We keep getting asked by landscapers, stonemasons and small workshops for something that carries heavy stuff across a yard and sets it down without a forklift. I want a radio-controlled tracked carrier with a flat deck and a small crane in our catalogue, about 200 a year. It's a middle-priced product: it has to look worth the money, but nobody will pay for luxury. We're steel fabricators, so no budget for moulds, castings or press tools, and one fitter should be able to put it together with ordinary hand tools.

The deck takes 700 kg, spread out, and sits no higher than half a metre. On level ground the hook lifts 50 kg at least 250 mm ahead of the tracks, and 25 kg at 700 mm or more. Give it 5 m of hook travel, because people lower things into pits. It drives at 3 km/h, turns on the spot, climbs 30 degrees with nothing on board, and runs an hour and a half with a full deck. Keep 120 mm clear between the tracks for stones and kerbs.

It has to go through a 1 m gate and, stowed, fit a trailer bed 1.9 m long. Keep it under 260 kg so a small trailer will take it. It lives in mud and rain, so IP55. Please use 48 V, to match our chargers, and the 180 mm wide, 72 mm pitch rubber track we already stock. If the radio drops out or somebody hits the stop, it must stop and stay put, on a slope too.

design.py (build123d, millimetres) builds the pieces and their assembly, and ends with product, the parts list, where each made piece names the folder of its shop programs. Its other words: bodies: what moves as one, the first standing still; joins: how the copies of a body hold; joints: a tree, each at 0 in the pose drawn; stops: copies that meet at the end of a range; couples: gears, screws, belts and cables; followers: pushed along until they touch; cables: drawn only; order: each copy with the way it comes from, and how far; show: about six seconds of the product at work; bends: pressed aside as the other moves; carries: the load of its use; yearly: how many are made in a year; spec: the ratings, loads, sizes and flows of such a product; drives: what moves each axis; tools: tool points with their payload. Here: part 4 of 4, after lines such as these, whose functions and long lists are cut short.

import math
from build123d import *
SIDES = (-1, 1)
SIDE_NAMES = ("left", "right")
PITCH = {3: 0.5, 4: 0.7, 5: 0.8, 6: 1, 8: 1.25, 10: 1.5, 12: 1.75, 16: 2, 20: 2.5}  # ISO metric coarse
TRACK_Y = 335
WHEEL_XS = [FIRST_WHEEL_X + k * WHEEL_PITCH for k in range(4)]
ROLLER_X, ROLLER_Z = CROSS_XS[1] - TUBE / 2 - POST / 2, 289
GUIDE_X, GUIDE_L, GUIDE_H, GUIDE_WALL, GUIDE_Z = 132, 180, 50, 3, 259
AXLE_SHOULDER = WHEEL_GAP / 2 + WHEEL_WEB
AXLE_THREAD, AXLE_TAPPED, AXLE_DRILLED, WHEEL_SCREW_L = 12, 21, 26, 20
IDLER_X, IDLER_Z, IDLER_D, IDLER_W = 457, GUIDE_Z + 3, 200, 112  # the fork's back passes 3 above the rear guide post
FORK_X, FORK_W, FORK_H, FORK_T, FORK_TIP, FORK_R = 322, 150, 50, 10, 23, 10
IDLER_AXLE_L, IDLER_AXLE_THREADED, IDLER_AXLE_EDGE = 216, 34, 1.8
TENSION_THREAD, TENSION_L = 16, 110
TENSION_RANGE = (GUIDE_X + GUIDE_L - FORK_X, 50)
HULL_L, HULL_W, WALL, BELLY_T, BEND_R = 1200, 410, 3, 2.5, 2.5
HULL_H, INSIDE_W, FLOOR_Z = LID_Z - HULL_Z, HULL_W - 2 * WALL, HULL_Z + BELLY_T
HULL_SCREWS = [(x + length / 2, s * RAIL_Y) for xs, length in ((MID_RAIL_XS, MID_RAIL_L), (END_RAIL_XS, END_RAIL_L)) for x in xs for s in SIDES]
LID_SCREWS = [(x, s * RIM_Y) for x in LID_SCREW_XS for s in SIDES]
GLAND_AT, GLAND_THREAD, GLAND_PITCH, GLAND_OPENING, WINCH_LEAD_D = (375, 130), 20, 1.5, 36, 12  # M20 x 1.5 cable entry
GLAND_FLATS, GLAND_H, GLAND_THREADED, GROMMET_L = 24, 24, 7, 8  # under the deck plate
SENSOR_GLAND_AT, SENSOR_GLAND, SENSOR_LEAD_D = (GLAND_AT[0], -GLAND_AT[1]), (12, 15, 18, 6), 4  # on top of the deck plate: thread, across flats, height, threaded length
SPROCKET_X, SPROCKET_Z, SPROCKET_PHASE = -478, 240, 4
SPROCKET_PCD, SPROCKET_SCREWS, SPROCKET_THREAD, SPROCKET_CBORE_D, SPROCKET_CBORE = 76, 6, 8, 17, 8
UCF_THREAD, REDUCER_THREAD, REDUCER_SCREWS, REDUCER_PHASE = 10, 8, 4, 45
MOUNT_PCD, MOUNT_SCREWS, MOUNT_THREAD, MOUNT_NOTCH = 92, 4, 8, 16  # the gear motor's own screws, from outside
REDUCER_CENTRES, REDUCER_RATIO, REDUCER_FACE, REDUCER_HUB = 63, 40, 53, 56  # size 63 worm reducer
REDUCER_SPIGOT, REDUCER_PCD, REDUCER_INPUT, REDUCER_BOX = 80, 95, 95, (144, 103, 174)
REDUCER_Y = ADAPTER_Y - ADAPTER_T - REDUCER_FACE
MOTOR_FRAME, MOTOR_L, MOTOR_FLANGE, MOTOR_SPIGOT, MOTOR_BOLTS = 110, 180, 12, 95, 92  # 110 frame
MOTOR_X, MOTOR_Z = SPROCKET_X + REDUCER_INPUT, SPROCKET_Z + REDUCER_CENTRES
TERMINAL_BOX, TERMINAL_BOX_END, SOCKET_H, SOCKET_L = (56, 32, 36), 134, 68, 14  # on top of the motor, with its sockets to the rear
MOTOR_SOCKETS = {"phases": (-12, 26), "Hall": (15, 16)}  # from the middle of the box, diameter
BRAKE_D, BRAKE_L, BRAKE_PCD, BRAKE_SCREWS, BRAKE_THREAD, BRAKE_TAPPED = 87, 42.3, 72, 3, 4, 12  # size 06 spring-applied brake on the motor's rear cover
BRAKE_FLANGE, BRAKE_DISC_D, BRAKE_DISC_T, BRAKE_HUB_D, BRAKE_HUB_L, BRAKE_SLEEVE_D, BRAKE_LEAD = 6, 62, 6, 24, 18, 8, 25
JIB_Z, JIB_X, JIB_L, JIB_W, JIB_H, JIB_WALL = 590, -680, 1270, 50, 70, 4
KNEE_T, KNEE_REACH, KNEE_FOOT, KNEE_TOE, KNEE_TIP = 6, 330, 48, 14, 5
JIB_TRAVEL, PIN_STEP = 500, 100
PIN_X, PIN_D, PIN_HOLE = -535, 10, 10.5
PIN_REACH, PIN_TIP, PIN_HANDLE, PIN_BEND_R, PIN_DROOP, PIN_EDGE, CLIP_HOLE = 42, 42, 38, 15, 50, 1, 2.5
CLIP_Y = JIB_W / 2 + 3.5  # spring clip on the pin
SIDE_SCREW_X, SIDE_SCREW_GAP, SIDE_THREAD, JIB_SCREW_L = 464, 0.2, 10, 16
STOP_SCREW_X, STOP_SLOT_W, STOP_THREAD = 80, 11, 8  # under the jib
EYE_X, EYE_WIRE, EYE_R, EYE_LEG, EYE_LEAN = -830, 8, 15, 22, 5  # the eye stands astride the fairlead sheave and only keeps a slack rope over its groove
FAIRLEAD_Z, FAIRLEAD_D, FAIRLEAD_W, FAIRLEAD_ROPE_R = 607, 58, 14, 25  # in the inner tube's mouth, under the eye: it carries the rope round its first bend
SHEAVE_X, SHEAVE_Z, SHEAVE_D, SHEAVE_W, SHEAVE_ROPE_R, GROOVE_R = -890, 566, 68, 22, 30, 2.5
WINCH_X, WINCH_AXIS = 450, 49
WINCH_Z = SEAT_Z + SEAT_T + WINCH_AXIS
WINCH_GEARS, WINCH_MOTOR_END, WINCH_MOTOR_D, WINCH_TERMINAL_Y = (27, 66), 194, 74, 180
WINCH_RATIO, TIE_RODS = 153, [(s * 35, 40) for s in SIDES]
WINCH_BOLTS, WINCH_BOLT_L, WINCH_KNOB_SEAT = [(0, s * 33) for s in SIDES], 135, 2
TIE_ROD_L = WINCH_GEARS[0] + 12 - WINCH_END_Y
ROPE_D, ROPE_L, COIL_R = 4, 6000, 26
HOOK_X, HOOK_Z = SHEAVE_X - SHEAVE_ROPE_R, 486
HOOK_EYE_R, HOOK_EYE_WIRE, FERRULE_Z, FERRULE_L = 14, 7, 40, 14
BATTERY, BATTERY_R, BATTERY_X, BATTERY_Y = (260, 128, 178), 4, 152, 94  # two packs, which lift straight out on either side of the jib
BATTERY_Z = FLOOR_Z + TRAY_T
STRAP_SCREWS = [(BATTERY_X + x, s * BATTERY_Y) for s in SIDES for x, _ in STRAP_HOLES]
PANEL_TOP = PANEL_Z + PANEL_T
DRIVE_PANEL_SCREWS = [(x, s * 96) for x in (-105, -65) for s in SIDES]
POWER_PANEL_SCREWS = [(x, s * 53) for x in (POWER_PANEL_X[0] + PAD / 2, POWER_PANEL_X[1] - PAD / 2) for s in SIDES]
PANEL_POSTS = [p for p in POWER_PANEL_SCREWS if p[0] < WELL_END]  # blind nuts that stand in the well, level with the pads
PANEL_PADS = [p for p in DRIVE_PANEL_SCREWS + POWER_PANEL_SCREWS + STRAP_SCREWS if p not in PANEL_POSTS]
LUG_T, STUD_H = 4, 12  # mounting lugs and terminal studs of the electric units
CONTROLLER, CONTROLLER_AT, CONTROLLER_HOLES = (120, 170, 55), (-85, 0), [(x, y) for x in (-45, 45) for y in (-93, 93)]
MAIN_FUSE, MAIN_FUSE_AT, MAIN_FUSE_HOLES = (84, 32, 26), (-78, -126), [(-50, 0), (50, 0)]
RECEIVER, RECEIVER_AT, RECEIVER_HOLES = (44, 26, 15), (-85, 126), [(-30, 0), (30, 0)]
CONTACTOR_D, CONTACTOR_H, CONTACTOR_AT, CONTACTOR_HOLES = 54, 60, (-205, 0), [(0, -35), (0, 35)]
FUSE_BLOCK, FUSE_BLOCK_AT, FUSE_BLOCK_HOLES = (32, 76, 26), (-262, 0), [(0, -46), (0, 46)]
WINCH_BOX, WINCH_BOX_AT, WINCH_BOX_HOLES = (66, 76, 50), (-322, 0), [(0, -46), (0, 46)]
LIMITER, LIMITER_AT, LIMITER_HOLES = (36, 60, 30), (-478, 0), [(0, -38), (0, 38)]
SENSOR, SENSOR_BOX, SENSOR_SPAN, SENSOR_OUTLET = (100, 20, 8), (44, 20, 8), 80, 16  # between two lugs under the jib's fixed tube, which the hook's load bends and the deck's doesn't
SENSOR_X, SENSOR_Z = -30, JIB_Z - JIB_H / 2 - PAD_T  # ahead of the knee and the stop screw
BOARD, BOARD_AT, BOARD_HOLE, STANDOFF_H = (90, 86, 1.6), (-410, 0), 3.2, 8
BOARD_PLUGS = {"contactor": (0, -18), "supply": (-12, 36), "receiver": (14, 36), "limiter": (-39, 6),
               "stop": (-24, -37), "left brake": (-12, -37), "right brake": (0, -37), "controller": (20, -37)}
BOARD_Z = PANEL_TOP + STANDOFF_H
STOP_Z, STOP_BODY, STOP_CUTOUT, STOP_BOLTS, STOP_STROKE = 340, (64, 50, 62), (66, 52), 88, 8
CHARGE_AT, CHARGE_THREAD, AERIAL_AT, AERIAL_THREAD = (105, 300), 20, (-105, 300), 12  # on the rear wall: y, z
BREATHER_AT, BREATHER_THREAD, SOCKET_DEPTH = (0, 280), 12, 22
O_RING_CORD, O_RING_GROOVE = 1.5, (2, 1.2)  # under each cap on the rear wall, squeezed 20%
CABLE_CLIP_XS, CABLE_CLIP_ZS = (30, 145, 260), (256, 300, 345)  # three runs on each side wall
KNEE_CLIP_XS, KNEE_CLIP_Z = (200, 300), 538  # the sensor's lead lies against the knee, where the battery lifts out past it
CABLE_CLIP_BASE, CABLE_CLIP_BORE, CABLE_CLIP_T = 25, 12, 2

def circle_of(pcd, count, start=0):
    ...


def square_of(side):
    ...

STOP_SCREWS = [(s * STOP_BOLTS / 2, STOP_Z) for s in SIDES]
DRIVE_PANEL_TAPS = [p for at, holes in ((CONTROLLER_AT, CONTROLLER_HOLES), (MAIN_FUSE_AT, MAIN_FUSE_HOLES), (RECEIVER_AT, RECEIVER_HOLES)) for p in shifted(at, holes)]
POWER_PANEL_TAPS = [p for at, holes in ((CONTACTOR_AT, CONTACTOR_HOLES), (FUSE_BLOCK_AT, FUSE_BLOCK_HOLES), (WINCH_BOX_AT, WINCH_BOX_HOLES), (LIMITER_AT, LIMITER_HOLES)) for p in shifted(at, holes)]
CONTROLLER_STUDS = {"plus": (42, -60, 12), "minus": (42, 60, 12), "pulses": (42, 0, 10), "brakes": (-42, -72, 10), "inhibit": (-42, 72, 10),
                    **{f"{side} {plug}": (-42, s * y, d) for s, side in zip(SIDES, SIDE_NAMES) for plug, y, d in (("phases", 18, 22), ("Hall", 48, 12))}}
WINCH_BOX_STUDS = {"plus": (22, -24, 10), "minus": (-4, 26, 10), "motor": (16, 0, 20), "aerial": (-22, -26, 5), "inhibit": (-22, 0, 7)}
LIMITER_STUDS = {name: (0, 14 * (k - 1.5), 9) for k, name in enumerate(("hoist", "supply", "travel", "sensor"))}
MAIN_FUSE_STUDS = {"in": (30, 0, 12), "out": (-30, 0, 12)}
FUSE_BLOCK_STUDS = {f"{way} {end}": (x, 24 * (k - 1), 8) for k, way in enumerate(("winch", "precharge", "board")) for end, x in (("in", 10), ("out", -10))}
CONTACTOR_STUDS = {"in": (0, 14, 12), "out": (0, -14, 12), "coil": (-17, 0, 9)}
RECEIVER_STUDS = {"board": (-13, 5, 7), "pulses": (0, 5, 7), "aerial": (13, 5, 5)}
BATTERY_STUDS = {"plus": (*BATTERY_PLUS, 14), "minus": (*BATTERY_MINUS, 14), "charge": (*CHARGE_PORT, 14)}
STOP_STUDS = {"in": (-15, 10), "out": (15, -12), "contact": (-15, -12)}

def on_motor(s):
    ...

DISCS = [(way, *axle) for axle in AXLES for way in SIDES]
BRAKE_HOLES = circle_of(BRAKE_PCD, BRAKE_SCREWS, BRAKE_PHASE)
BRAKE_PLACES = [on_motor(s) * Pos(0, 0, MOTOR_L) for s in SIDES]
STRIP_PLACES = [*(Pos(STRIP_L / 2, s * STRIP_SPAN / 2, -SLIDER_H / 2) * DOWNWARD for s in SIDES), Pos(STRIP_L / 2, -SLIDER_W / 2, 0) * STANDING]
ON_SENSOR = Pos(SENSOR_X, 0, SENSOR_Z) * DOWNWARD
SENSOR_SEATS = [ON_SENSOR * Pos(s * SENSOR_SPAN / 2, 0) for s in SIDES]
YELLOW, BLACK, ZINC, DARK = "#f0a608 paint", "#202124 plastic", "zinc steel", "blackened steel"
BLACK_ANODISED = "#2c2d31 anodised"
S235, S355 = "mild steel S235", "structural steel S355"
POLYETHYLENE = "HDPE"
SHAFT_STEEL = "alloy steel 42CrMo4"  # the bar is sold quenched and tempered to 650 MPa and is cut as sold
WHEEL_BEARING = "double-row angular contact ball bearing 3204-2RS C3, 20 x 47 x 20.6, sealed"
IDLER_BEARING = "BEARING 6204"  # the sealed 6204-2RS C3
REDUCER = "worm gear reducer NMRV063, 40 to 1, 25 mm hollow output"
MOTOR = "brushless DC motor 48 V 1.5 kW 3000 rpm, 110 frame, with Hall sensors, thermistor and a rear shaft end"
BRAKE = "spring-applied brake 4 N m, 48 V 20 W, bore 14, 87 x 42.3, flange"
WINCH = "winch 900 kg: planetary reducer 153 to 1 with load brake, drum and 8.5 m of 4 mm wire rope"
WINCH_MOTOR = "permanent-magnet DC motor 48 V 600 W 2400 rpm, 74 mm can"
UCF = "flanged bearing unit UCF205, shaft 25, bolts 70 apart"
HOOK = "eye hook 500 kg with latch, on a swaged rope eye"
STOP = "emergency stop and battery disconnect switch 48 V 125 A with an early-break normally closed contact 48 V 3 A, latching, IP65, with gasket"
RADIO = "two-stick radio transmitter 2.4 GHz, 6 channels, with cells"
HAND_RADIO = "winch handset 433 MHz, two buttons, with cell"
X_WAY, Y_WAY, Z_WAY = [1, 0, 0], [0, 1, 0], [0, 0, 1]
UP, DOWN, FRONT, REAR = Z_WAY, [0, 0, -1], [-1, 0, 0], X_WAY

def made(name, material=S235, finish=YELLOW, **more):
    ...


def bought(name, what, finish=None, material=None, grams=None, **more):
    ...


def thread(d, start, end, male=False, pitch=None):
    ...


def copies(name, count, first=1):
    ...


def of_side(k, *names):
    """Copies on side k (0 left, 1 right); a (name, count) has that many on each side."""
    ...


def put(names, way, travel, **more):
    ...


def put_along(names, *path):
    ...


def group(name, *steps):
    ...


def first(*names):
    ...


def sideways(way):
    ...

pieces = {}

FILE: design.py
for entry in [
    *map(made, ["Cross tube", "End tube", "Middle rail", "End rail", "Track beam", "Roller post", "Guide post", "Idler guide", "Nut plate", "Fork back", "Fork arm", "Fork slider", "Wear strip", "Slider end",
                "Belly", "Side wall", "Wall doubler", "Bearing boss", "Bearing flange", "Side rim", "Rim bar", "Lid bearer", "Cross member", "Doubler", "Deck plate", "Floor nut", "Blind nut", "Panel pad", "Battery tray",
                "Pedestal foot", "Column", "Column cap", "Column rib", "Jib knee", "Jib collar", "Winch seat", "Tip cheek"]),
    made("Lid", S355), made("Outer jib", S355), made("Inner jib", S355), made("Wheel axle", S355, "bright steel"),
    made("Road wheel", POLYETHYLENE, "#2c2d31 plastic"), made("Idler", POLYETHYLENE, BLACK), made("Sprocket", POLYETHYLENE, BLACK),
    made("Wheel hub", "aluminium 6061-T6", BLACK_ANODISED), made("Idler hub", "aluminium 6061-T6", BLACK_ANODISED),
    made("Idler axle", "steel C45", ZINC, threads=[thread(20, (0, 0, s * IDLER_AXLE_L / 2), (0, 0, s * (IDLER_AXLE_L / 2 - IDLER_AXLE_THREADED)), True) for s in SIDES]),
    made("Idler sleeve", S235, ZINC), made("Idler spacer", S235, ZINC),
    made("Drive shaft", SHAFT_STEEL, DARK), made("Sprocket hub", "steel C45", DARK), made("Reducer adapter", "aluminium 6061-T6", "aluminium"),
    made("Sprocket sleeve", "free-cutting steel 11SMnPb30", ZINC), made("Lid gasket", "foam", "black foam"),
    made("Sheave", "steel C45", ZINC), made("Sheave sleeve", "stainless steel 303", "stainless steel"), made("Rope keeper", "stainless steel 303", "stainless steel"), made("Jib pin", S235, ZINC),
    made("Battery strap", S235, ZINC), made("Drive panel", "aluminium 5052-H32", "anodised aluminium"), made("Power panel", "aluminium 5052-H32", "anodised aluminium"), made("Precharge board", "FR4", "green plastic"),
    made("Rope eye"), made("Fairlead sheave", "steel C45"), made("Fairlead pin", "stainless steel 303", "stainless steel"), made("Fairlead spacer", "stainless steel 303", "stainless steel"),

    bought("Track", "rubber track 180 x 72 x 38, endless, aramid cord", "#3b3d43 rubber", "rubber NR", 17000),
    bought("Tube plug", "tube end plug or cap, plug for tube 40 x 40 x 1-2.5", BLACK, "polyethylene", 9),
    bought("Post plug", "shallow ribbed insert for 60 mm square tube, 12 deep", BLACK, "polyethylene", 19),
    bought("Wheel bearing inner ring", WHEEL_BEARING, "bright steel", "bearing steel 100Cr6", 50), bought("Wheel bearing outer ring", WHEEL_BEARING, DARK, "bearing steel 100Cr6 with rubber seals", 110),
    bought("Idler bearing inner ring", IDLER_BEARING), bought("Idler bearing outer ring", IDLER_BEARING, DARK),
    bought("Circlip", "bore circlip DIN 472 47 x 1.75, groove 49.5 x 1.85", DARK, "spring steel", 6.5),
    bought("Wheel washer", "plain washer NF E 25-514 M for M12, 13 x 27 x 2.5", ZINC, "mild steel", 8.6),
    bought("Wheel screw", f"low-head socket screw DIN7984 M{AXLE_THREAD} x {WHEEL_SCREW_L} with locking patch", DARK, "steel", 26, threads=[thread(AXLE_THREAD, (0, 0, 0), (0, 0, -WHEEL_SCREW_L), True)]),
    bought("Idler washer", "ISO7089 M20", ZINC), bought("Idler spring washer", "spring lock washer M20, DIN 127 B, 20.2 x 33.6 x 4", ZINC, "spring steel", 15.6), bought("Idler nut", "ISO7040 M20", ZINC),
    bought("Tension screw", f"ISO4017 M{TENSION_THREAD}x{TENSION_L}", DARK), bought("Tension lock nut", f"ISO4032 M{TENSION_THREAD}", DARK),
    bought("Hull washer", "ISO7089 M10", ZINC), bought("Hull screw", "ISO4762 M10x20", ZINC), bought("Lid screw", "ISO7045 M6x10", ZINC),
    bought("Reducer case", REDUCER, "#2f5f9e paint", "aluminium A380", 3800, threads=[
        *[thread(8, (x, s * REDUCER_FACE, z), (x, s * (REDUCER_FACE - 14), z)) for s in SIDES for x, z in circle_of(REDUCER_PCD, REDUCER_SCREWS, REDUCER_PHASE)],
        *[thread(8, (REDUCER_INPUT, y, REDUCER_CENTRES + z), (REDUCER_INPUT - MOTOR_FLANGE, y, REDUCER_CENTRES + z)) for y, z in square_of(MOTOR_BOLTS)]]),
    bought("Worm wheel", REDUCER, "bronze", "phosphor bronze", 1750), bought("Worm", REDUCER, "bright steel", "case-hardening steel 16MnCr5", 650),
    bought("Motor stator", MOTOR, "black paint", "aluminium, electrical steel and copper", 4400, threads=[thread(BRAKE_THREAD, (*p, MOTOR_L), (*p, MOTOR_L - BRAKE_TAPPED)) for p in BRAKE_HOLES]),
    bought("Motor rotor", MOTOR, "bright steel", "steel", 1600),
    bought("Brake body", BRAKE, ZINC, "steel and copper", 1083), bought("Brake disc", BRAKE, DARK, "steel with friction lining", 80), bought("Brake screw", f"ISO4762 M{BRAKE_THREAD}x50", ZINC),
    bought("Motor washer", "ISO7089 M8", ZINC), bought("Motor screw", "ISO4762 M8x25", ZINC), bought("Adapter screw", "ISO4762 M8x20", ZINC),
    bought("Flange bearing housing", UCF, "black paint", "cast iron", 640), bought("Flange bearing outer ring", UCF, "bright steel", "bearing steel 100Cr6 with rubber seals", 105),
    bought("Flange bearing inner ring", UCF, "bright steel", "bearing steel 100Cr6", 86),
    bought("Flange washer", "ISO7089 M10", ZINC), bought("Flange screw", "ISO4762 M10x30", DARK),
    bought("Thread seal", "bonded seal M8, 8.7 x 14 x 1", ZINC, "zinc steel", 0.5), bought("Mount screw", f"ISO4762 M{MOUNT_THREAD}x25", ZINC),
    bought("Shaft seal", "rotary shaft seal 30 x 40 x 7, type AS, nbr", "black rubber", "rubber NBR", 8.5),
    bought("Parallel key", "parallel key DIN6885 A 8 x 7 x 40, steel C45", "bright steel", "steel C45", 17),
    bought("Shaft washer", "heavy washer DIN 6340 for M10, 10.5 x 28 x 4, hardened", DARK, "hardened steel", 16), bought("Shaft bolt", "ISO4017 M10x20", ZINC),
    bought("Sprocket washer", "ISO7089 M8", ZINC), bought("Sprocket screw", "ISO4762 M8x30", DARK),
    bought("Foot washer", "wedge-locking washer pair for M12, 13 x 25.4 x 3.4", ZINC, "hardened steel", 9), bought("Foot bolt", "ISO4017 M12x30", DARK),
    bought("Side screw", f"ISO4026 M{SIDE_THREAD}x{JIB_SCREW_L}", ZINC), bought("Side screw nut", f"ISO4032 M{SIDE_THREAD}", YELLOW),
    bought("Jib stop screw", f"ISO7380 M{STOP_THREAD}x{JIB_SCREW_L}", ZINC), bought("Jib stop nut", f"ISO4032 M{STOP_THREAD}", YELLOW),
    bought("Pin clip", "R-clip 2 mm, for 8 to 10 mm pin, DIN11024, zinc-plated", ZINC, "spring steel", 2.4, flexible=True),
    bought("Fairlead bush", "sintered bronze bush 8 x 12 x 16", "bronze", "sintered bronze SINT-A50, oil-soaked", 6.6),
    bought("Sheave bush", "sintered bronze bush 16 x 22 x 25", "bronze", "sintered bronze SINT-A50, oil-soaked", 30),
    bought("Sheave bolt", "ISO4017 M12x55", YELLOW), bought("Sheave nut", "ISO7040 M12", YELLOW), bought("Keeper bolt", "ISO4017 M6x45", ZINC), bought("Keeper nut", "ISO7040 M6", ZINC),
    bought("Winch motor", WINCH_MOTOR, "#23262e paint", "steel", 1300), bought("Winch armature", WINCH_MOTOR, "copper", "steel and copper", 800), bought("Winch terminal", WINCH_MOTOR, ZINC, "brass", 10),
    bought("Winch motor bolt", f"motor through bolt M5 x {WINCH_BOLT_L}", ZINC, "steel", 22, threads=[thread(5, (0, 0, -WINCH_BOLT_L), (0, 0, 20 - WINCH_BOLT_L), True)]),
    bought("Winch frame", WINCH, "#141416 paint", "steel", 1500, threads=[*[thread(5, (*p, WINCH_GEARS[1]), (*p, WINCH_GEARS[1] - 9)) for p in WINCH_BOLTS], *[thread(6, (*p, WINCH_GEARS[0]), (*p, WINCH_GEARS[0] + 14)) for p in TIE_RODS]]),
    bought("Winch gears", WINCH, "bright steel", "sintered steel", 240), bought("Winch drum", WINCH, "#a9adb3 paint", "steel", 900), bought("Rope coil", WINCH, ZINC, "galvanised wire rope", 400),
    bought("Winch tie rod", WINCH, ZINC, "steel", 24, threads=[thread(6, (0, 0, TIE_ROD_L), (0, 0, TIE_ROD_L - 16), True)]), bought("Winch knob", WINCH, "#34363a plastic", "PA6", 25), bought("Winch screw", "ISO4762 M8x12", ZINC),
    bought("Hook", HOOK, "#94744e paint", "forged steel", 190), bought("Hook latch", HOOK, ZINC, "steel", 6), bought("Rope end", HOOK, ZINC, "galvanised wire rope", 12),
    bought("Battery", "lithium iron phosphate battery 48 V 20 Ah with 60 A protection board (BMS), thermistor, fused charge port and folding handles", "#27426b paint", "steel case with cells", 8250),
    bought("Strap pad", "self-adhesive EPDM foam strip 200 x 30 x 6", "black foam", "foam", 5), bought("Tray liner", "self-adhesive EPDM foam strip 780 x 15 x 3", "black foam", "foam", 5),
    bought("Panel screw", "ISO4762 M6x12", ZINC), bought("Strap screw", "ISO4762 M6x10", ZINC), bought("Stop switch screw", "ISO4762 M6x16", ZINC), bought("Unit screw", "ISO4762 M5x10", ZINC), bought("Board screw", "ISO4762 M3x6", ZINC),
    bought("Standoff", "male-female hexagon standoff M3 x 8 + 6, 5.5 across flats, brass", "brass", "brass", 1.6, threads=[thread(3, (0, 0, 0), (0, 0, -6), True), thread(3, (0, 0, STANDOFF_H), (0, 0, STANDOFF_H - 6))]),
    bought("Drive controller", "two-channel brushless motor controller 48 V 2 x 50 A with enable and inhibit inputs, two low-side 48 V 1 A brake outputs, PWM, CAN, RS-232 and RS-485", "black anodised aluminium", "aluminium", 1300),
    bought("Receiver", "radio receiver 2.4 GHz 5 V with failsafe", BLACK, "ABS", 20),
    bought("Load limiter", "load moment limiter 48 V 2 W with a 4 to 20 mA input and two relay contacts that open on overload, wire break or loss of supply", BLACK, "PA6-GF30", 80),
    bought("Moment sensor", "bolt-on strain sensor, 250 microstrain, temperature compensated, 4 to 20 mA, two M6 holes 80 apart, IP67, with a moulded 4 mm lead", "stainless steel", "stainless steel", 130), bought("Sensor screw", "ISO4762 M6x16", ZINC),
    bought("Winch control box", "reversing soft-start winch controller 48 V 25 A with 433 MHz receiver, adjustable current limit and hoist inhibit input", BLACK, "PA6-GF30", 450),
    bought("Main fuse", "ANL fuse 100 A 80 V in holder", "#7a1f1f plastic", "PBT-GF30 V0", 120), bought("Fuse block", "fuse block 58 V with three separate ways: fuses 3 A, 3 A and 20 A", "#7a1f1f plastic", "PBT-GF30 V0", 85),
    bought("Main contactor", "sealed DC contactor 150 A, coil 48 V 4 W", BLACK, "PBT-GF30 V0", 400),
    bought("Stop switch", STOP, BLACK, "PBT-GF30 V0", 380), bought("Stop knob", STOP, "#d0182f plastic", "PA6", 60), bought("Stop gasket", STOP, "black rubber", "rubber EPDM", 1),
    bought("Charge socket", "charge socket 58 V 15 A with cap, IP67", BLACK, "PA6", 25, threads=[thread(CHARGE_THREAD, (0, 0, 0), (0, 0, -12), True, 1)]),
    bought("Charge socket nut", "panel nut M20x1", ZINC, "brass", 8, threads=[thread(CHARGE_THREAD, (0, 0, 0), (0, 0, 4), pitch=1)]),
    bought("Aerial", "puck aerial 2.4 GHz and 433 MHz, IP67", BLACK, "ASA", 35, threads=[thread(AERIAL_THREAD, (0, 0, 0), (0, 0, -12), True, 1)]),
    bought("Breather", "membrane breather M12x1, IP67", BLACK, "PA6", 3, threads=[thread(BREATHER_THREAD, (0, 0, 0), (0, 0, -10), True, 1)]),
    bought("Charge socket O-ring", f"ORING {CHARGE_THREAD + 1}x{O_RING_CORD}", "black rubber", "rubber EPDM"), bought("Panel O-ring", f"ORING {AERIAL_THREAD + 1}x{O_RING_CORD}", "black rubber", "rubber EPDM"),
    bought("Panel nut", "panel nut M12x1", ZINC, "brass", 4, threads=[thread(AERIAL_THREAD, (0, 0, 0), (0, 0, 4), pitch=1)]),
    bought("Cable gland", "sealed gland M20x1.5 with O-ring and strain relief, for a 12 mm cable, IP68", "nickel-plated", "brass", 47, threads=[thread(GLAND_THREAD, (0, 0, 0), (0, 0, -GLAND_THREADED), True, GLAND_PITCH)]),
    bought("Cable grommet", "rubber cable grommet for a 20 mm hole, 12 mm cable", "black rubber", "rubber EPDM", 2),
    bought("Sensor gland", "sealed gland M12x1.5 with O-ring and strain relief, for a 4 mm cable, IP68", "nickel-plated", "brass", 15, threads=[thread(SENSOR_GLAND[0], (0, 0, 0), (0, 0, -SENSOR_GLAND[3]), True, GLAND_PITCH)]),
    bought("Cable clip", "self-adhesive cable tie base 25 x 25 with its tie", BLACK, "PA6", 2),
    bought("Transmitter case", RADIO, "#d5d8de plastic", "ABS", 380), bought("Transmitter handle", RADIO, "chrome", "steel", 12), bought("Transmitter gimbal", RADIO, BLACK, "ABS", 15),
    bought("Transmitter stick", RADIO, "brass", "aluminium", 3), bought("Transmitter display", RADIO, "#a9ad9f plastic", "glass", 15),
    bought("Transmitter knob", RADIO, BLACK, "ABS", 2), bought("Transmitter switch", RADIO, "#4b5160 plastic", "ABS", 3),
    bought("Handset case", HAND_RADIO, "#1b2570 plastic", "ABS", 50), bought("Handset keypad", HAND_RADIO, "#dfe4f0 plastic", "ABS", 6), bought("Handset cover", HAND_RADIO, "#e97a66 plastic", "ABS", 2),
]:
    pieces.update(entry)

# ---- what moves
bodies = {"chassis": ["Belly-1"]}
joints, couples, stops, drives, joins = [], [], [], [], []


def joint(name, kind, on, members, at, axis, **more):
    bodies[name] = members
    joints.append({"name": name, "type": kind, "on": on, "moves": name, "at": list(at), "axis": list(axis), **more})


TURNS_PER_MM = 360 / PITCH[TENSION_THREAD]
for k, (s, side) in enumerate(zip(SIDES, SIDE_NAMES)):
    y, sprocket, track = s * TRACK_Y, f"Sprocket-{k + 1}", f"Track-{k + 1}"
    joint(f"{side} sprocket", "hinge", "chassis", of_side(k, "Sprocket", "Sprocket hub", "Drive shaft", "Worm wheel", "Flange bearing inner ring", ("Parallel key", 2), "Shaft washer", "Shaft bolt", ("Sprocket sleeve", SPROCKET_SCREWS), ("Sprocket washer", SPROCKET_SCREWS), ("Sprocket screw", SPROCKET_SCREWS)), (SPROCKET_X, y, SPROCKET_Z), sideways(-1))
    joint(f"{side} rotor", "hinge", "chassis", of_side(k, "Motor rotor", "Worm", "Brake disc"), (MOTOR_X, s * REDUCER_Y, MOTOR_Z), X_WAY)
    # The lock nut is slackened before the screw is turned and tightened after
    joint(f"{side} tension screw", "screw", "chassis", of_side(k, "Tension screw"), (GUIDE_X, y, GUIDE_Z), X_WAY, pitch=PITCH[TENSION_THREAD], range=[v * TURNS_PER_MM for v in TENSION_RANGE], holds_by=of_side(k, "Tension screw", "Tension lock nut"))
    joint(f"{side} idler fork", "slide", "chassis", of_side(k, "Fork back", "Fork slider", "Slider end", "Idler axle", "Idler sleeve", ("Wear strip", len(STRIP_PLACES)), ("Fork arm", 2), ("Idler spacer", 2), ("Idler washer", 2), ("Idler spring washer", 2), ("Idler nut", 2), ("Idler bearing inner ring", 2)), (FORK_X, y, GUIDE_Z), X_WAY, range=list(TENSION_RANGE))
    joint(f"{side} idler", "hinge", f"{side} idler fork", of_side(k, "Idler", ("Idler hub", 2), ("Idler bearing outer ring", 2)), (IDLER_X, y, IDLER_Z), sideways(-1))
    couples += [{"follows": f"{side} rotor", "drive": f"{side} sprocket", "ratio": REDUCER_RATIO, "between": of_side(k, "Worm", "Worm wheel"), "unit": True},
                {"follows": f"{side} idler", "drive": f"{side} sprocket", "between": [f"Idler-{k + 1}", sprocket], "belt": track}]
    # Behind the worm, of whose 40 x 4.8 N m some 70% is left; the peak is at the controller's 50 A. 3 km/h is 58 rpm. The reducer is rated 145 N m at 1400 rpm and 130 at 2000;
    # after ten seconds over that the controller folds back to the rated torque, and above 2000 rpm to 1 kW. The worm runs backward at 57%, so the brake's 4 N m hold 280 at the sprocket.
    drives.append({"joint": f"{side} sprocket", "by": of_side(k, "Motor stator", "Motor rotor"), "rated": 130, "peak": 175, "speed": 347, "brake": True})
    for outer, hub in zip(of_side(k, ("Idler bearing outer ring", 2)), of_side(k, ("Idler hub", 2))):
        joins += [[outer, hub, "press"], [hub, f"Idler-{k + 1}", "press"]]
    joins += [[sleeve, sprocket, "press"] for sleeve in of_side(k, ("Sprocket sleeve", SPROCKET_SCREWS))]
for n, (way, x, y, z) in enumerate(DISCS, 1):
    k = int(y > 0)
    station = "roller" if z == ROLLER_Z else f"wheel {WHEEL_XS.index(x) + 1}"
    name = f"{SIDE_NAMES[k]} {station} {'outer' if way * y > 0 else 'inner'}"
    joint(name, "hinge", "chassis", [f"Road wheel-{n}", f"Wheel hub-{n}", f"Wheel bearing outer ring-{n}", f"Circlip-{n}"], (x, y + way * AXLE_SHOULDER, z), sideways(-1))
    couples.append({"follows": name, "drive": f"{SIDE_NAMES[k]} sprocket", "between": [f"Road wheel-{n}", f"Sprocket-{k + 1}"], "belt": f"Track-{k + 1}"})
    joins += [[f"Wheel hub-{n}", f"Road wheel-{n}", "press"], [f"Wheel bearing outer ring-{n}", f"Wheel hub-{n}", "press"], [f"Circlip-{n}", f"Wheel hub-{n}", "snap"]]

ROPE_PER_DEGREE = math.radians(COIL_R)
PIN_OUT = PIN_TIP + JIB_W / 2 + 5
CLIP_WAY, CLIP_OUT = (math.cos(math.radians(PIN_DROOP)), 0, math.sin(math.radians(PIN_DROOP))), 35
joint("jib pin", "slide", "chassis", ["Jib pin-1"], (PIN_X, 0, JIB_Z), sideways(-1), range=[0, PIN_OUT], comes_out=True)
joint("pin clip", "slide", "chassis", ["Pin clip-1"], (PIN_X, CLIP_Y, JIB_Z), CLIP_WAY, range=[0, CLIP_OUT], loose=True)
joint("jib", "slide", "chassis", ["Inner jib-1", *copies("Tip cheek", 2), "Rope eye-1", "Fairlead pin-1", *copies("Fairlead spacer", 2), "Sheave sleeve-1", "Sheave bolt-1", "Sheave nut-1", "Rope keeper-1", "Keeper bolt-1", "Keeper nut-1"], (JIB_X, 0, JIB_Z), FRONT, range=[0, JIB_TRAVEL], after={"jib pin": PIN_OUT}, holds_by=["Jib pin-1", "Inner jib-1"])
joint("fairlead", "hinge", "jib", ["Fairlead sheave-1", "Fairlead bush-1"], (EYE_X, 0, FAIRLEAD_Z), sideways(-1))
joint("sheave", "hinge", "jib", ["Sheave-1", "Sheave bush-1"], (SHEAVE_X, 0, SHEAVE_Z), sideways(-1))
joint("winch", "hinge", "chassis", ["Winch drum-1", "Rope coil-1"], (WINCH_X, 0, WINCH_Z), Y_WAY, range=[0, round(ROPE_L / ROPE_PER_DEGREE)])
joint("winch armature", "hinge", "chassis", ["Winch armature-1", "Winch gears-1"], (WINCH_X, 0, WINCH_Z), Y_WAY)
joint("hook", "cord", "jib", ["Hook-1", "Hook latch-1", "Rope end-1"], (HOOK_X, 0, SHEAVE_Z), DOWN, range=[0, ROPE_L])
joint("stop", "slide", "chassis", ["Stop knob-1"], (HULL_L / 2, 0, STOP_Z), FRONT, range=[0, STOP_STROKE], holds_by=["Stop knob-1", "Stop switch-1"])
couples += [{"follows": "winch armature", "drive": "winch", "ratio": WINCH_RATIO, "between": ["Winch gears-1", "Winch drum-1"], "unit": True},
            {"follows": "hook", "drive": "winch", "ratio": ROPE_PER_DEGREE, "drum": "Rope coil-1"}]
# The winch could overturn the machine, so the load limiter reads the jib's moment, whatever the reach and the rope's layer. It is set with a test weight to 55 kg with the jib closed,
# which is 42 kg at 300 and 33 kg at 500 mm out, against tipping loads of 109, 71 and 57 kg; half a second over that stops hoist and travel, and leaves lowering free.
# The peak is at the controller's 5 A, which only bounds the pull on a hook that is run up to the sheave.
drives.append({"joint": "winch", "by": ["Winch motor-1", "Winch armature-1"], "rated": 14, "peak": 44, "speed": 92, "brake": True})
stops += [{"joint": "jib", "at": at, "between": ["Inner jib-1", "Jib stop screw-1"]} for at in (0, JIB_TRAVEL)]
stops.append({"joint": "stop", "at": STOP_STROKE, "between": ["Stop knob-1", "Stop switch-1"]})
followers = [{"joint": f"{side} idler fork", "between": of_side(k, "Slider end", "Tension screw"), "pushed": True} for k, side in enumerate(SIDE_NAMES)]
bends = [["Pin clip-1", "Jib pin-1"]]


# ---- joins: all welds are MAG, made before the powder coat. Those of the hull's skin, deck frame and nuts are watertight, and ground flush under the gasket.
# Screws that have neither a lock nut, a locking washer nor a patch are put in with medium-strength threadlocker.
def weld(piece, *others):
    joins.extend([piece, other, "weld"] for other in others)


WALL_CLIPS = [of_side(k, ("Cable clip", len(CABLE_CLIP_XS) * len(CABLE_CLIP_ZS))) for k in range(2)]
KNEE_CLIPS = copies("Cable clip", len(KNEE_CLIP_XS), sum(map(len, WALL_CLIPS)) + 1)
LID_NUTS, STOP_NUTS = copies("Blind nut", len(LID_SCREWS)), copies("Blind nut", len(STOP_SCREWS), len(LID_SCREWS) + 1)
WELL_NUTS = copies("Blind nut", len(PANEL_POSTS), len(LID_NUTS + STOP_NUTS) + 1)

SENSOR_LUGS = copies("Panel pad", len(SENSOR_SEATS), len(PANEL_PADS) + 1)
for k in range(2):
    beam = f"Track beam-{k + 1}"
    weld(f"Middle rail-{k + 1}", "Cross tube-1", "Cross tube-2")
    weld(f"Middle rail-{k + 3}", "Cross tube-2", "Cross tube-3")
    weld(f"End rail-{k + 1}", "Cross tube-1", "End tube-1")
    weld(f"End rail-{k + 3}", "Cross tube-3", "End tube-2")
    weld(beam, *copies("Cross tube", 3), *of_side(k, "Roller post", ("Guide post", 2)), *copies("Wheel axle", 4, 5 * k + 1))
    weld(f"Roller post-{k + 1}", f"Wheel axle-{5 * k + 5}")
    weld(f"Idler guide-{k + 1}", *of_side(k, "Nut plate", ("Guide post", 2)))
    weld(f"Fork back-{k + 1}", *of_side(k, "Fork slider", ("Fork arm", 2)))
    weld(f"Fork slider-{k + 1}", *of_side(k, "Slider end", ("Wear strip", len(STRIP_PLACES))))
    weld(f"Side wall-{k + 1}", "Belly-1", f"Side rim-{k + 1}", *copies("Cross member", 3))
    weld(f"Wall doubler-{k + 1}", f"Side wall-{k + 1}", "Belly-1", f"Side rim-{k + 1}")
    weld(f"Bearing boss-{k + 1}", *of_side(k, "Side wall", "Wall doubler", "Bearing flange"))
    weld(f"Side rim-{k + 1}", "Belly-1", *copies("Rim bar", 3), *copies("Cross member", 3), "Doubler-1", *LID_NUTS[k::2])
    joins += [[plug, tube, "press"] for plug, tube in zip(of_side(k, ("Tube plug", 3), "Post plug"), copies("Cross tube", 3) + of_side(k, "Roller post"))]
    joins += [[key, f"Drive shaft-{k + 1}", "press"] for key in of_side(k, ("Parallel key", 2))]
    joins += [[*of_side(k, "Shaft seal", "Bearing boss"), "press"], [*of_side(k, "Strap pad", "Battery strap"), "glue"], [*of_side(k, "Tray liner", "Battery tray"), "glue"]]
    joins += [[clip, f"Side wall-{k + 1}", "glue"] for clip in WALL_CLIPS[k]]
weld("Belly-1", *copies("Floor nut", len(HULL_SCREWS)), *STOP_NUTS, *WELL_NUTS, *copies("Panel pad", len(PANEL_PADS)), *copies("Battery tray", 2), "Rim bar-1", "Rim bar-3", "Deck plate-1")
weld("Rim bar-2", "Cross member-1", "Lid bearer-1")
weld("Doubler-1", "Cross member-2", "Cross member-3", "Rim bar-3", "Lid bearer-2", "Deck plate-1")
weld("Column-1", "Pedestal foot-1", "Column cap-1", "Jib knee-1", *copies("Column rib", 4))
weld("Pedestal foot-1", "Jib knee-1", *copies("Column rib", 4))
weld("Outer jib-1", "Column cap-1", "Jib knee-1", "Jib collar-1", "Winch seat-1", *copies("Side screw nut", 2), "Jib stop nut-1", *SENSOR_LUGS)
weld("Inner jib-1", *copies("Tip cheek", 2), "Rope eye-1")
joins += [["Lid gasket-1", rim, "glue"] for rim in copies("Side rim", 2)]
joins += [[clip, "Jib knee-1", "glue"] for clip in KNEE_CLIPS]
# The winch comes assembled: its sun slips on the armature's flat, its planets turn, and its knob pulls out to free the drum
joins += [["Winch gears-1", "Winch armature-1", "press"], ["Winch knob-1", "Winch frame-1", "press"]]
# The radios come assembled, screwed together and with sticks, switches and buttons that move
joins += [[part, "Transmitter case-1", "press"] for part in ["Transmitter handle-1", "Transmitter knob-1", *copies("Transmitter gimbal", 2), *copies("Transmitter switch", 4)]]
joins += [[f"Transmitter stick-{k}", f"Transmitter gimbal-{k}", "press"] for k in (1, 2)]
joins += [["Transmitter display-1", "Transmitter case-1", "glue"], ["Handset keypad-1", "Handset case-1", "glue"], ["Handset cover-1", "Handset case-1", "glue"]]
joins += [["Fairlead bush-1", "Fairlead sheave-1", "press"], ["Fairlead pin-1", "Inner jib-1", "press"]]
joins += [["Sheave bush-1", "Sheave-1", "press"], ["Cable grommet-1", "Deck plate-1", "press"], ["Transmitter case-1", "Lid-1", "rests"], ["Handset case-1", "Lid-1", "rests"]]

# ---- order of assembly
order = [first("Cross tube-2"), put(copies("Middle rail", 4), UP, 50), put(["Cross tube-1", "Cross tube-3"], UP, 50), put(copies("End rail", 4), UP, 50), put(copies("End tube", 2), UP, 50)]
for k, (s, side) in enumerate(zip(SIDES, SIDE_NAMES)):
    order += [group(f"{side} track frame", first(*of_side(k, "Track beam")), put(copies("Wheel axle", 4, 5 * k + 1), sideways(s), 90), put(of_side(k, "Roller post", ("Guide post", 2)), UP, 30),
                    put(f"Wheel axle-{5 * k + 5}", sideways(s), 90), put(of_side(k, "Idler guide"), UP, 30), put(of_side(k, "Nut plate"), UP, 60)),
              put(f"@{side} track frame", sideways(s), 80)]
for k, s in enumerate(SIDES):
    order += [put(of_side(k, ("Tube plug", 3)), sideways(s), 30), put(of_side(k, "Post plug"), UP, 30)]
# Wheels and idlers are warmed to 80 C to take their hubs, and shrink onto the knurl.
for n, (way, *_) in enumerate(DISCS, 1):
    order += [group(f"wheel {n}", first(f"Road wheel-{n}"), put(f"Wheel hub-{n}", sideways(way), 35), put([f"Wheel bearing inner ring-{n}", f"Wheel bearing outer ring-{n}"], sideways(way), 30), put(f"Circlip-{n}", sideways(way), 15)), put(f"@wheel {n}", sideways(way), 30)]
for way in SIDES:
    order += [put([f"{name}-{n}" for n, disc in enumerate(DISCS, 1) if disc[0] == way], sideways(way), 35) for name in ("Wheel washer", "Wheel screw")]
for k, side in enumerate(SIDE_NAMES):
    near, far = ([f"Idler bearing {part} ring-{2 * k + n}" for part in ("inner", "outer")] for n in (1, 2))
    order += [group(f"{side} idler wheel", first(*of_side(k, "Idler")), [put(hub, sideways(way), 25) for hub, way in zip(of_side(k, ("Idler hub", 2)), SIDES)],
                    put(near, sideways(-1), 20), put(of_side(k, "Idler sleeve"), sideways(1), 110), put(far, sideways(1), 20)),
              group(f"{side} fork", first(*of_side(k, "Fork back")), put(of_side(k, "Fork slider"), FRONT, 20), put(of_side(k, "Slider end"), FRONT, 20), put(of_side(k, ("Fork arm", 2)), REAR, 20),
                    [put(strip, way, 10) for strip, way in zip(of_side(k, ("Wear strip", len(STRIP_PLACES))), (DOWN, DOWN, sideways(-1)))],
                    put(f"@{side} idler wheel", REAR, 140), put(of_side(k, ("Idler spacer", 2)), UP, 130), put(of_side(k, "Idler axle"), sideways(SIDES[k]), 200),
                    [put(name, sideways(way), 40) for part in ("Idler washer", "Idler spring washer", "Idler nut") for name, way in zip(of_side(k, (part, 2)), SIDES)]),
              put(f"@{side} fork", REAR, 200),
              group(f"{side} tensioner", first(*of_side(k, "Tension screw")), put(of_side(k, "Tension lock nut"), REAR, 55)),
              put_along(f"@{side} tensioner", (-35, 0, 0), (0, 0, 150))]
order += [
    group("hull", first("Belly-1"), put(copies("Floor nut", len(HULL_SCREWS)) + WELL_NUTS + copies("Panel pad", len(PANEL_PADS)) + copies("Battery tray", 2), UP, 30), put(STOP_NUTS, FRONT, 30),
          [put(f"{name}-{k + 1}", sideways(s), 30) for name in ("Wall doubler", "Side wall", "Bearing boss", "Bearing flange") for k, s in enumerate(SIDES)],
          group("deck frame", first("Doubler-1"), put("Rim bar-3", UP, 20), put("Deck plate-1", UP, 20), put(copies("Side rim", 2), DOWN, 20), put(copies("Rim bar", 2), UP, 20), put(LID_NUTS, UP, 25),
                put(copies("Cross member", 3), DOWN, 30), put(copies("Lid bearer", 2), UP, 20)), put("@deck frame", UP, 60)),
    put("@hull", UP, 250), put(copies("Hull washer", len(HULL_SCREWS)), DOWN, 60), put(copies("Hull screw", len(HULL_SCREWS)), DOWN, 70)]
for k, (s, side) in enumerate(zip(SIDES, SIDE_NAMES)):
    out, keys = sideways(s), of_side(k, ("Parallel key", 2))
    key_way = (math.cos(math.radians(SPROCKET_PHASE)), 0, math.sin(math.radians(SPROCKET_PHASE)))
    order += [group(f"{side} gear motor", first(*of_side(k, "Reducer case", "Worm", "Worm wheel")), put(of_side(k, "Motor stator", "Motor rotor"), REAR, 50), put(of_side(k, ("Motor washer", 4)), REAR, 10),
                    put(of_side(k, ("Motor screw", 4)), REAR, 40), put(of_side(k, "Brake body", "Brake disc"), REAR, 35), put(of_side(k, ("Brake screw", BRAKE_SCREWS)), REAR, 55),
                    put(of_side(k, "Reducer adapter"), out, 20), put(of_side(k, ("Adapter screw", 4)), out, 40)),
              put_along(f"@{side} gear motor", (0, -s * 6, 0), (0, 0, 6), (-5, -s * 3, 0), (0, 0, 19), (0, -s * 41, 0), (0, 0, 250)),
              put(of_side(k, ("Thread seal", MOUNT_SCREWS)), out, 40), put(of_side(k, ("Mount screw", MOUNT_SCREWS)), out, 65),
              group(f"{side} shaft", first(*of_side(k, "Drive shaft")), put(keys[0], key_way, 15)), put(f"@{side} shaft", out, 180), put(of_side(k, "Shaft seal"), out, 100),
              put(of_side(k, "Flange bearing housing", "Flange bearing outer ring", "Flange bearing inner ring"), out, 90), put(of_side(k, ("Flange washer", 4)), out, 20), put(of_side(k, ("Flange screw", 4)), out, 50),
              put(keys[1], key_way, 15), put(of_side(k, "Sprocket hub"), out, 60), put(of_side(k, "Shaft washer"), out, 20), put(of_side(k, "Shaft bolt"), out, 40),
              group(f"{side} sprocket wheel", first(*of_side(k, "Sprocket")), put(of_side(k, ("Sprocket sleeve", SPROCKET_SCREWS)), sideways(-s), 25)),
              put_along(f"@{side} sprocket wheel", (0, s * 8, 0), (-40, 0, 0), (0, s * 100, 0)), {"put": of_side(k, "Track"), "in_place": "wound"},
              put(of_side(k, ("Sprocket washer", SPROCKET_SCREWS)), out, 20), put(of_side(k, ("Sprocket screw", SPROCKET_SCREWS)), out, 45)]
unit_screws = copies("Unit screw", len(DRIVE_PANEL_TAPS + POWER_PANEL_TAPS))
order += [
    put(["Charge socket O-ring-1", *copies("Panel O-ring", 2)], REAR, 10), put(["Charge socket-1", "Aerial-1", "Breather-1"], REAR, 30), put_along(["Charge socket nut-1", *copies("Panel nut", 2)], (-400, 0, 0), (0, 0, 150)),
    # The stop switch comes with its three leads on; they go through the cut-out ahead of it.
    put(["Stop switch-1", "Stop knob-1", "Stop gasket-1"], REAR, 90), put(copies("Stop switch screw", 2), REAR, 25), put_along("Cable gland-1", (0, 0, -25), (-120, 0, 0), (0, 0, 80)),
    *[put_along(clips, (0, -s * 60, 0), (0, 0, 180)) for s, clips in zip(SIDES, WALL_CLIPS)],
    group("power electrics", first("Power panel-1"), put(["Main contactor-1", "Fuse block-1", "Winch control box-1", "Load limiter-1", *copies("Standoff", 4)], UP, 20), put("Precharge board-1", UP, 20),
          put(unit_screws[len(DRIVE_PANEL_TAPS):] + copies("Board screw", 4), UP, 20)),
    put("@power electrics", UP, 240),
    group("drive electrics", first("Drive panel-1"), put(["Drive controller-1", "Main fuse-1", "Receiver-1"], UP, 20), put(unit_screws[:len(DRIVE_PANEL_TAPS)], UP, 20)),
    put_along("@drive electrics", (0, 0, 25), (40, 0, 0), (0, 0, 230)), put(copies("Panel screw", len(DRIVE_PANEL_SCREWS + POWER_PANEL_SCREWS)), UP, 20),
    put(copies("Tray liner", 2), UP, 30), put(copies("Battery", 2), UP, 240),
    *[step for k, side in enumerate(SIDE_NAMES) for step in (group(f"{side} strap", first(*of_side(k, "Battery strap")), put(of_side(k, "Strap pad"), DOWN, 20)), put(f"@{side} strap", UP, 230))],
    put(copies("Strap screw", len(STRAP_SCREWS)), UP, 20), put(["Cable grommet-1", "Sensor gland-1"], UP, 30),
    put("Lid gasket-1", UP, 30), put("Lid-1", UP, 30), put(copies("Lid screw", len(LID_SCREWS)), UP, 30),
    group("inner jib", first("Inner jib-1"), put(copies("Tip cheek", 2), FRONT, 60), put("Rope eye-1", UP, 30),
          [put_along(f"Fairlead spacer-{k + 1}", (0, -s * 10, 0), (-120, 0, 0)) for k, s in enumerate(SIDES)],
          group("fairlead wheel", first("Fairlead sheave-1"), put("Fairlead bush-1", Y_WAY, 20)), put("@fairlead wheel", FRONT, 150), put("Fairlead pin-1", Y_WAY, 45),
          group("sheave wheel", first("Sheave-1"), put("Sheave bush-1", Y_WAY, 30), put("Sheave sleeve-1", Y_WAY, 30)), put_along("@sheave wheel", (-25, 0, 90)),
          put("Sheave bolt-1", Y_WAY, 60), put("Sheave nut-1", sideways(-1), 25), put("Rope keeper-1", FRONT, 30), put("Keeper bolt-1", sideways(-1), 50), put("Keeper nut-1", Y_WAY, 15)),
    group("crane", first("Pedestal foot-1"), put("Column-1", UP, 20), put("Column cap-1", UP, 20), put(copies("Column rib", 4), UP, 130), put("Outer jib-1", UP, 20), put("Jib knee-1", FRONT, 80),
          put("Jib collar-1", FRONT, 60), put("Winch seat-1", UP, 20), put(["Jib stop nut-1", *SENSOR_LUGS], DOWN, 20), [put(f"Side screw nut-{k + 1}", sideways(s), 20) for k, s in enumerate(SIDES)],
          put("@inner jib", FRONT, 1400), put("Jib stop screw-1", DOWN, 20), put("Moment sensor-1", DOWN, 30), put(copies("Sensor screw", 2), DOWN, 30), put(KNEE_CLIPS, sideways(-1), 30), [put(f"Side screw-{k + 1}", sideways(s), 20) for k, s in enumerate(SIDES)],
          put("Jib pin-1", sideways(-1), PIN_OUT), put("Pin clip-1", CLIP_WAY, CLIP_OUT)),
    # The lid slides off forward once more after this, to connect the moment sensor's lead.
    put("@crane", UP, 40), *[put_along(copies(name, 4)[k::2], (0, 0, 35), (0, s * 200, 0)) for name in ("Foot washer", "Foot bolt") for k, s in enumerate(SIDES)],
    put(["Winch frame-1", "Winch gears-1", "Winch drum-1", "Rope coil-1", *copies("Winch tie rod", 2), "Winch knob-1"], UP, 30), put(copies("Winch screw", 4), UP, 20),
    put(["Winch motor-1", "Winch armature-1", *copies("Winch terminal", 2)], Y_WAY, 50), put(copies("Winch motor bolt", 2), Y_WAY, WINCH_BOLT_L + 5),
    put(bodies["hook"], DOWN, 40),
    put(["Transmitter case-1", "Transmitter handle-1", *copies("Transmitter gimbal", 2), *copies("Transmitter stick", 2), "Transmitter display-1", "Transmitter knob-1", *copies("Transmitter switch", 4)], UP, 30),
    put(["Handset case-1", "Handset keypad-1", "Handset cover-1"], UP, 30)]


# ---- cables
def run(d, colour, *corners, bend=4):
    """A cable on the chassis through these corners, each rounded to bend x d."""
    points = [Vector(c) for c in corners]
    ways = [(b - a).normalized() for a, b in zip(points, points[1:])]
    through = [(points[0], ways[0])]
    for p, a, b in zip(points[1:], ways, ways[1:]):
        lead = bend * d * math.tan(math.radians(a.get_angle(b)) / 2)
        through += [(q, way) for q, way in ((p - a * lead, a), (p + b * lead, b)) if (q - through[-1][0]).length > 2]
    through.append((points[-1], ways[-1]))
    return {"d": d, "finish": f"{colour} rubber", "through": [["chassis", [round(v, 1) for v in p], [round(v, 3) for v in way]] for p, way in through]}


def stud(at, height, studs, name, base=PANEL_TOP):
    return Vector(at[0] + studs[name][0], at[1] + studs[name][1], base + height + STUD_H)


def level(point, z):
    return Vector(point.X, point.Y, z)


def arch(d, colour, a, b, z, bend=4):
    """Rises from one terminal to height z and comes down on another."""
    return run(d, colour, a, level(a, z), level(b, z), b, bend=bend)


controller = {n: stud(CONTROLLER_AT, CONTROLLER[2], CONTROLLER_STUDS, n) for n in CONTROLLER_STUDS}
limiter = {n: stud(LIMITER_AT, LIMITER[2], LIMITER_STUDS, n) for n in LIMITER_STUDS}
sensor = (ON_SENSOR * Pos(0, SENSOR_OUTLET, SENSOR[2] + SENSOR_BOX[2] / 2)).position
winch_box = {n: stud(WINCH_BOX_AT, WINCH_BOX[2], WINCH_BOX_STUDS, n) for n in WINCH_BOX_STUDS}
main_fuse = {n: stud(MAIN_FUSE_AT, MAIN_FUSE[2], MAIN_FUSE_STUDS, n) for n in MAIN_FUSE_STUDS}
fuses = {n: stud(FUSE_BLOCK_AT, FUSE_BLOCK[2], FUSE_BLOCK_STUDS, n) for n in FUSE_BLOCK_STUDS}
contactor = {n: stud(CONTACTOR_AT, CONTACTOR_H, CONTACTOR_STUDS, n) for n in CONTACTOR_STUDS}
receiver = {n: stud(RECEIVER_AT, RECEIVER[2], RECEIVER_STUDS, n) for n in RECEIVER_STUDS}
left_pack, right_pack = ({n: stud((BATTERY_X, s * BATTERY_Y), BATTERY[2], BATTERY_STUDS, n, BATTERY_Z) for n in BATTERY_STUDS} for s in SIDES)
motor = {f"{side} {n}": (on_motor(s) * Pos(x, SOCKET_H, TERMINAL_BOX_END + SOCKET_L)).position for s, side in zip(SIDES, SIDE_NAMES) for n, (x, _) in MOTOR_SOCKETS.items()}
brake = {side: (place * Pos(0, -BRAKE_D / 2 - 3, BRAKE_LEAD)).position for side, place in zip(SIDE_NAMES, BRAKE_PLACES)}
board = {n: Vector(BOARD_AT[0] + x, BOARD_AT[1] + y, BOARD_Z + BOARD[2]) for n, (x, y) in BOARD_PLUGS.items()}
stop = {n: Vector(HULL_L / 2 - STOP_BODY[2] - STUD_H, y, STOP_Z + z) for n, (y, z) in STOP_STUDS.items()}
charge_socket, aerial = (Vector(HULL_L / 2 - SOCKET_DEPTH, *at) for at in (CHARGE_AT, AERIAL_AT))
WALL_RUN = INSIDE_W / 2 - 2 * CABLE_CLIP_T - CABLE_CLIP_BORE / 2  # the long leads are tied along the side walls, past the batteries
LOW_RUN, MIDDLE_RUN, HIGH_RUN = CABLE_CLIP_ZS
KNEE_RUN = KNEE_T / 2 + 2 * CABLE_CLIP_T + CABLE_CLIP_BORE / 2
UNDER_MOTORS, BETWEEN_MOTORS, BEHIND_BRAKES = 224, 60, -152
OVER_STOP_PLUG = 240  # the lead leaves its tall plug straight before it bends
BOARD_LEAD_END = Vector(-320, -44, 300)  # its four cores part here
LUG_DROP = Vector(0, 0, -5)  # a ring lug lies this far down its stud
SLEEVE_END = Vector(WINCH_X + 12, WINCH_TERMINAL_Y + 10, 618)
ROPE_SPAN = Vector(EYE_X - SHEAVE_X, FAIRLEAD_Z - SHEAVE_Z)
ROPE_SLOPE = math.atan2(ROPE_SPAN.Y, ROPE_SPAN.X) - math.asin((SHEAVE_ROPE_R - FAIRLEAD_ROPE_R) / ROPE_SPAN.length)
ROPE_FALL = [-math.cos(ROPE_SLOPE), 0, -math.sin(ROPE_SLOPE)]
FALL_ENDS = [[x - r * math.sin(ROPE_SLOPE), 0, z + r * math.cos(ROPE_SLOPE)] for x, z, r in ((EYE_X, FAIRLEAD_Z, FAIRLEAD_ROPE_R), (SHEAVE_X, SHEAVE_Z, SHEAVE_ROPE_R))]

# Rails
#   48 V, 75 A: two batteries in parallel, main fuse 100 A, stop switch, main contactor, drive controller (16 mm2).
#   48 V, 3 A (15 A at the motor's rating): from the contactor's output through a 20 A fuse to the winch control box and the winch motor (2 x 4 mm2). The winch's load brake is mechanical.
#   48 V, 1.5 A: from the contactor's input through a 3 A fuse to the precharge board, which charges the output side through a second 3 A fuse and then switches the contactor's coil.
#     It does so only when the transmitter's start switch goes from off to on, and lets go when that goes off, the signal is lost or the stop is pressed: pulling the knob out starts nothing.
#   48 V, 1 A, the stop circuit: from the board through the stop switch's normally closed contact to the contactor's coil, the controller's enable input and both brakes (0.42 A each).
#     The contact opens before the main poles, so the motors coast, the contactor drops and the brakes close even where the motors would feed the bus downhill.
#     The controller switches each brake's minus lead, and only while it drives.
#   48 V, 0.05 A: board to load limiter, which feeds the moment sensor's loop. Its two contacts lie in the winch box's hoist inhibit input and the drive controller's inhibit input.
#   5 V, 0.5 A: precharge board to receiver; the lead's third core brings back the start switch's channel.
#   58 V, 15 A: charge socket to the batteries' fused charge ports.
# Each track motor has a phase cable (3 x 6 mm2, 50 A) and a Hall and thermistor lead to its channel of the controller, and a brake lead to the board; the receiver's pulses reach the controller's PWM input.
# At the board, leads with unlike pins have unlike plugs, so that no swap can bypass the stop contact or put the battery on a brake output.
cables = [
    *[run(d, colour, left_pack[n], right_pack[n]) for d, colour, n in ((8, "red", "plus"), (8, "black", "minus"), (5, "grey", "charge"))],
    run(8, "red", left_pack["plus"] + LUG_DROP - Vector(7, 0, 0), level(main_fuse["in"], left_pack["plus"].Z - 5), main_fuse["in"]),
    run(8, "red", main_fuse["out"], level(main_fuse["out"], 290), (-40, -WALL_RUN, HIGH_RUN), (380, -WALL_RUN, HIGH_RUN), (450, stop["in"].Y, stop["in"].Z), stop["in"]),
    run(8, "red", stop["out"], (460, stop["out"].Y, stop["out"].Z), (390, WALL_RUN, LOW_RUN), (-110, WALL_RUN, LOW_RUN), (BEHIND_BRAKES, 140, LOW_RUN), (BEHIND_BRAKES, 55, contactor["in"].Z - 5), contactor["in"] + LUG_DROP + Vector(4, 4, 0)),
    run(8, "red", contactor["out"] + LUG_DROP + Vector(4, -4, 0), (BEHIND_BRAKES, -55, contactor["out"].Z - 5), (BEHIND_BRAKES, -105, LOW_RUN), (controller["plus"].X, -105, controller["plus"].Z - 5), controller["plus"] + LUG_DROP - Vector(0, 6, 0)),
    run(8, "black", right_pack["minus"] + LUG_DROP - Vector(7, 0, 0), (0, right_pack["minus"].Y, right_pack["minus"].Z - 5), level(controller["minus"], right_pack["minus"].Z - 5), controller["minus"]),
    run(5, "grey", charge_socket, (480, charge_socket.Y, charge_socket.Z), (305, 70, 330), (305, 120, 392), level(right_pack["charge"], 392), right_pack["charge"], bend=3),
    arch(4, "red", contactor["out"], fuses["winch in"], 284), arch(4, "red", fuses["winch out"], winch_box["plus"], 274, bend=3),
    run(4, "black", winch_box["minus"], level(winch_box["minus"], 284), (-250, 48, 284), (-180, 33, 276), (-75, 33, 276), (-62, 50, controller["minus"].Z - 5), controller["minus"] + LUG_DROP + Vector(-5, -3, 0), bend=3),
    arch(3, "red", contactor["in"], fuses["board in"], 280), run(3, "red", fuses["winch in"] + LUG_DROP + Vector(0, 4, 0), fuses["precharge in"] + LUG_DROP - Vector(0, 4, 0)),
    *[run(d, colour, motor[plug], motor[plug] + Vector(lead, 0, 0), level(controller[plug], z), controller[plug], bend=3.2)
      for side in SIDE_NAMES for plug, d, colour, lead, z in ((f"{side} phases", 10, "black", 35, 300), (f"{side} Hall", 5, "grey", 45, 325))],
    run(4, "grey", brake["left"], level(brake["left"], UNDER_MOTORS), (-366, -78, UNDER_MOTORS), level(board["left brake"], UNDER_MOTORS), board["left brake"]),
    run(4, "grey", brake["right"], level(brake["right"], UNDER_MOTORS), (-320, 84, UNDER_MOTORS), (-364, 44, 240), level(board["right brake"], 240), board["right brake"]),
    run(4, "yellow", stop["contact"], (460, stop["contact"].Y, stop["contact"].Z), (390, -WALL_RUN, MIDDLE_RUN), (-20, -WALL_RUN, MIDDLE_RUN), (-150, -176, UNDER_MOTORS), (-376, -92, UNDER_MOTORS), level(board["stop"], OVER_STOP_PLUG), board["stop"]),
    run(5, "grey", board["controller"], level(board["controller"], 286), (-340, -BETWEEN_MOTORS, 286), (-180, -BETWEEN_MOTORS, 286), level(controller["brakes"], 286), controller["brakes"]),
    run(6, "grey", board["contactor"], level(board["contactor"], BOARD_LEAD_END.Z), BOARD_LEAD_END),
    *[run(3, colour, BOARD_LEAD_END, BOARD_LEAD_END + Vector(lead, 0, 0), level(end, BOARD_LEAD_END.Z), end)
      for colour, lead, end in (("grey", 60, contactor["coil"]), ("red", 12, fuses["board out"]), ("orange", 36, fuses["precharge out"]))],
    run(3, "black", board["supply"], level(board["supply"], 270), (-362, 26, 270), (-342, 26, winch_box["minus"].Z - 5), winch_box["minus"] + LUG_DROP - Vector(5, 0, 0), bend=3),
    arch(3, "red", board["limiter"], limiter["supply"], 252), arch(3, "grey", limiter["hoist"], winch_box["inhibit"], 272),
    run(3, "grey", limiter["travel"], level(limiter["travel"], 290), (-400, BETWEEN_MOTORS, 290), (-180, BETWEEN_MOTORS, 290), level(controller["inhibit"], 290), controller["inhibit"]),
    run(SENSOR_LEAD_D, "black", limiter["sensor"], level(limiter["sensor"], MIDDLE_RUN), (-410, BETWEEN_MOTORS, MIDDLE_RUN), (BEHIND_BRAKES, BETWEEN_MOTORS, MIDDLE_RUN), (-100, WALL_RUN, MIDDLE_RUN), (300, WALL_RUN, MIDDLE_RUN),
        (*SENSOR_GLAND_AT, MIDDLE_RUN), (*SENSOR_GLAND_AT, 470), (335, -KNEE_RUN, KNEE_CLIP_Z), (60, -KNEE_RUN, KNEE_CLIP_Z), (SENSOR_X, -42, sensor.Z), sensor),
    run(3, "red", board["receiver"], level(board["receiver"], 225), (-370, 66, 225), (-340, 90, 208), (-160, 150, 208), (-130, 140, 240), level(receiver["board"], 240), receiver["board"]),
    arch(3, "grey", receiver["pulses"], controller["pulses"], 290),
    run(3, "black", receiver["aerial"], level(receiver["aerial"], 238), (-5, 120, 238), (-5, -WALL_RUN, LOW_RUN + 2), (400, -WALL_RUN, LOW_RUN + 2), (520, aerial.Y, aerial.Z), aerial),
    run(3, "black", winch_box["aerial"], level(winch_box["aerial"], 270), (-344, -68, 270), (-344, -68, 212), (-220, -WALL_RUN, 212), (-100, -WALL_RUN, LOW_RUN - 2), (400, -WALL_RUN, LOW_RUN - 2), (520, aerial.Y, aerial.Z - 4), aerial - Vector(0, 0, 4)),
    run(WINCH_LEAD_D, "black", winch_box["motor"], level(winch_box["motor"], HIGH_RUN), (-105, 0, HIGH_RUN), (-30, WALL_RUN, HIGH_RUN), (290, WALL_RUN, HIGH_RUN), (*GLAND_AT, 312), (*GLAND_AT, 462), (462, 184, 520), SLEEVE_END),
    *[run(5, colour, SLEEVE_END, SLEEVE_END + Vector(s * 12, -3, 14), (WINCH_X + s * 50, WINCH_TERMINAL_Y, 645), (WINCH_X + s * 50, WINCH_TERMINAL_Y, WINCH_Z - 3), bend=3.2) for s, colour in zip(SIDES, ("black", "red"))],
    {"d": ROPE_D, "finish": ZINC, "through": [
        ["chassis", [WINCH_X - 12, 0, WINCH_Z - COIL_R], [-1, 0, -0.02]], ["jib", [EYE_X, 0, FAIRLEAD_Z + FAIRLEAD_ROPE_R], [-1, 0, -0.02]],
        *[["jib", at, ROPE_FALL] for at in FALL_ENDS], ["jib", [HOOK_X, 0, SHEAVE_Z], DOWN], ["hook", [HOOK_X, 0, HOOK_Z + FERRULE_Z + FERRULE_L], DOWN]]},
]


def hoist(turn):
    return {"move": {"winch": turn, "fairlead": turn * COIL_R / FAIRLEAD_ROPE_R, "sheave": turn * COIL_R / SHEAVE_ROPE_R}, "seconds": 1.2}


product = {
    "name": "Radio-controlled tracked crane chassis",
    "yearly": 200,
    "pieces": pieces, "bodies": bodies, "joins": joins, "joints": joints, "stops": stops, "couples": couples, "followers": followers, "bends": bends, "drives": drives, "cables": cables, "order": order,
    "tools": [{"on": "Hook-1", "at": [HOOK_X, 0, HOOK_Z - 62], "payload_kg": 50}],  # with the jib closed, under half the tipping load; fully out the rating is 25 kg
    "carries": [{"on": ["Hook-1"], "newtons": 490}, {"on": ["Lid-1"], "newtons": 6870}],  # the deck's 700 kg are spread over the lid
    "show": [{"move": {"left sprocket": 360, "right sprocket": 360}, "seconds": 1.2}, {"move": {"left sprocket": 180, "right sprocket": 540}, "seconds": 0.8}, hoist(780),
             {"move": {"jib pin": PIN_OUT}, "seconds": 0.4}, {"move": {"jib": 3 * PIN_STEP}, "seconds": 0.9}, {"move": {"jib pin": 0}, "seconds": 0.4}, hoist(90)],
    "spec": {"grams": 205000, "volts": 48, "watts": 3000, "ip": 55},
}
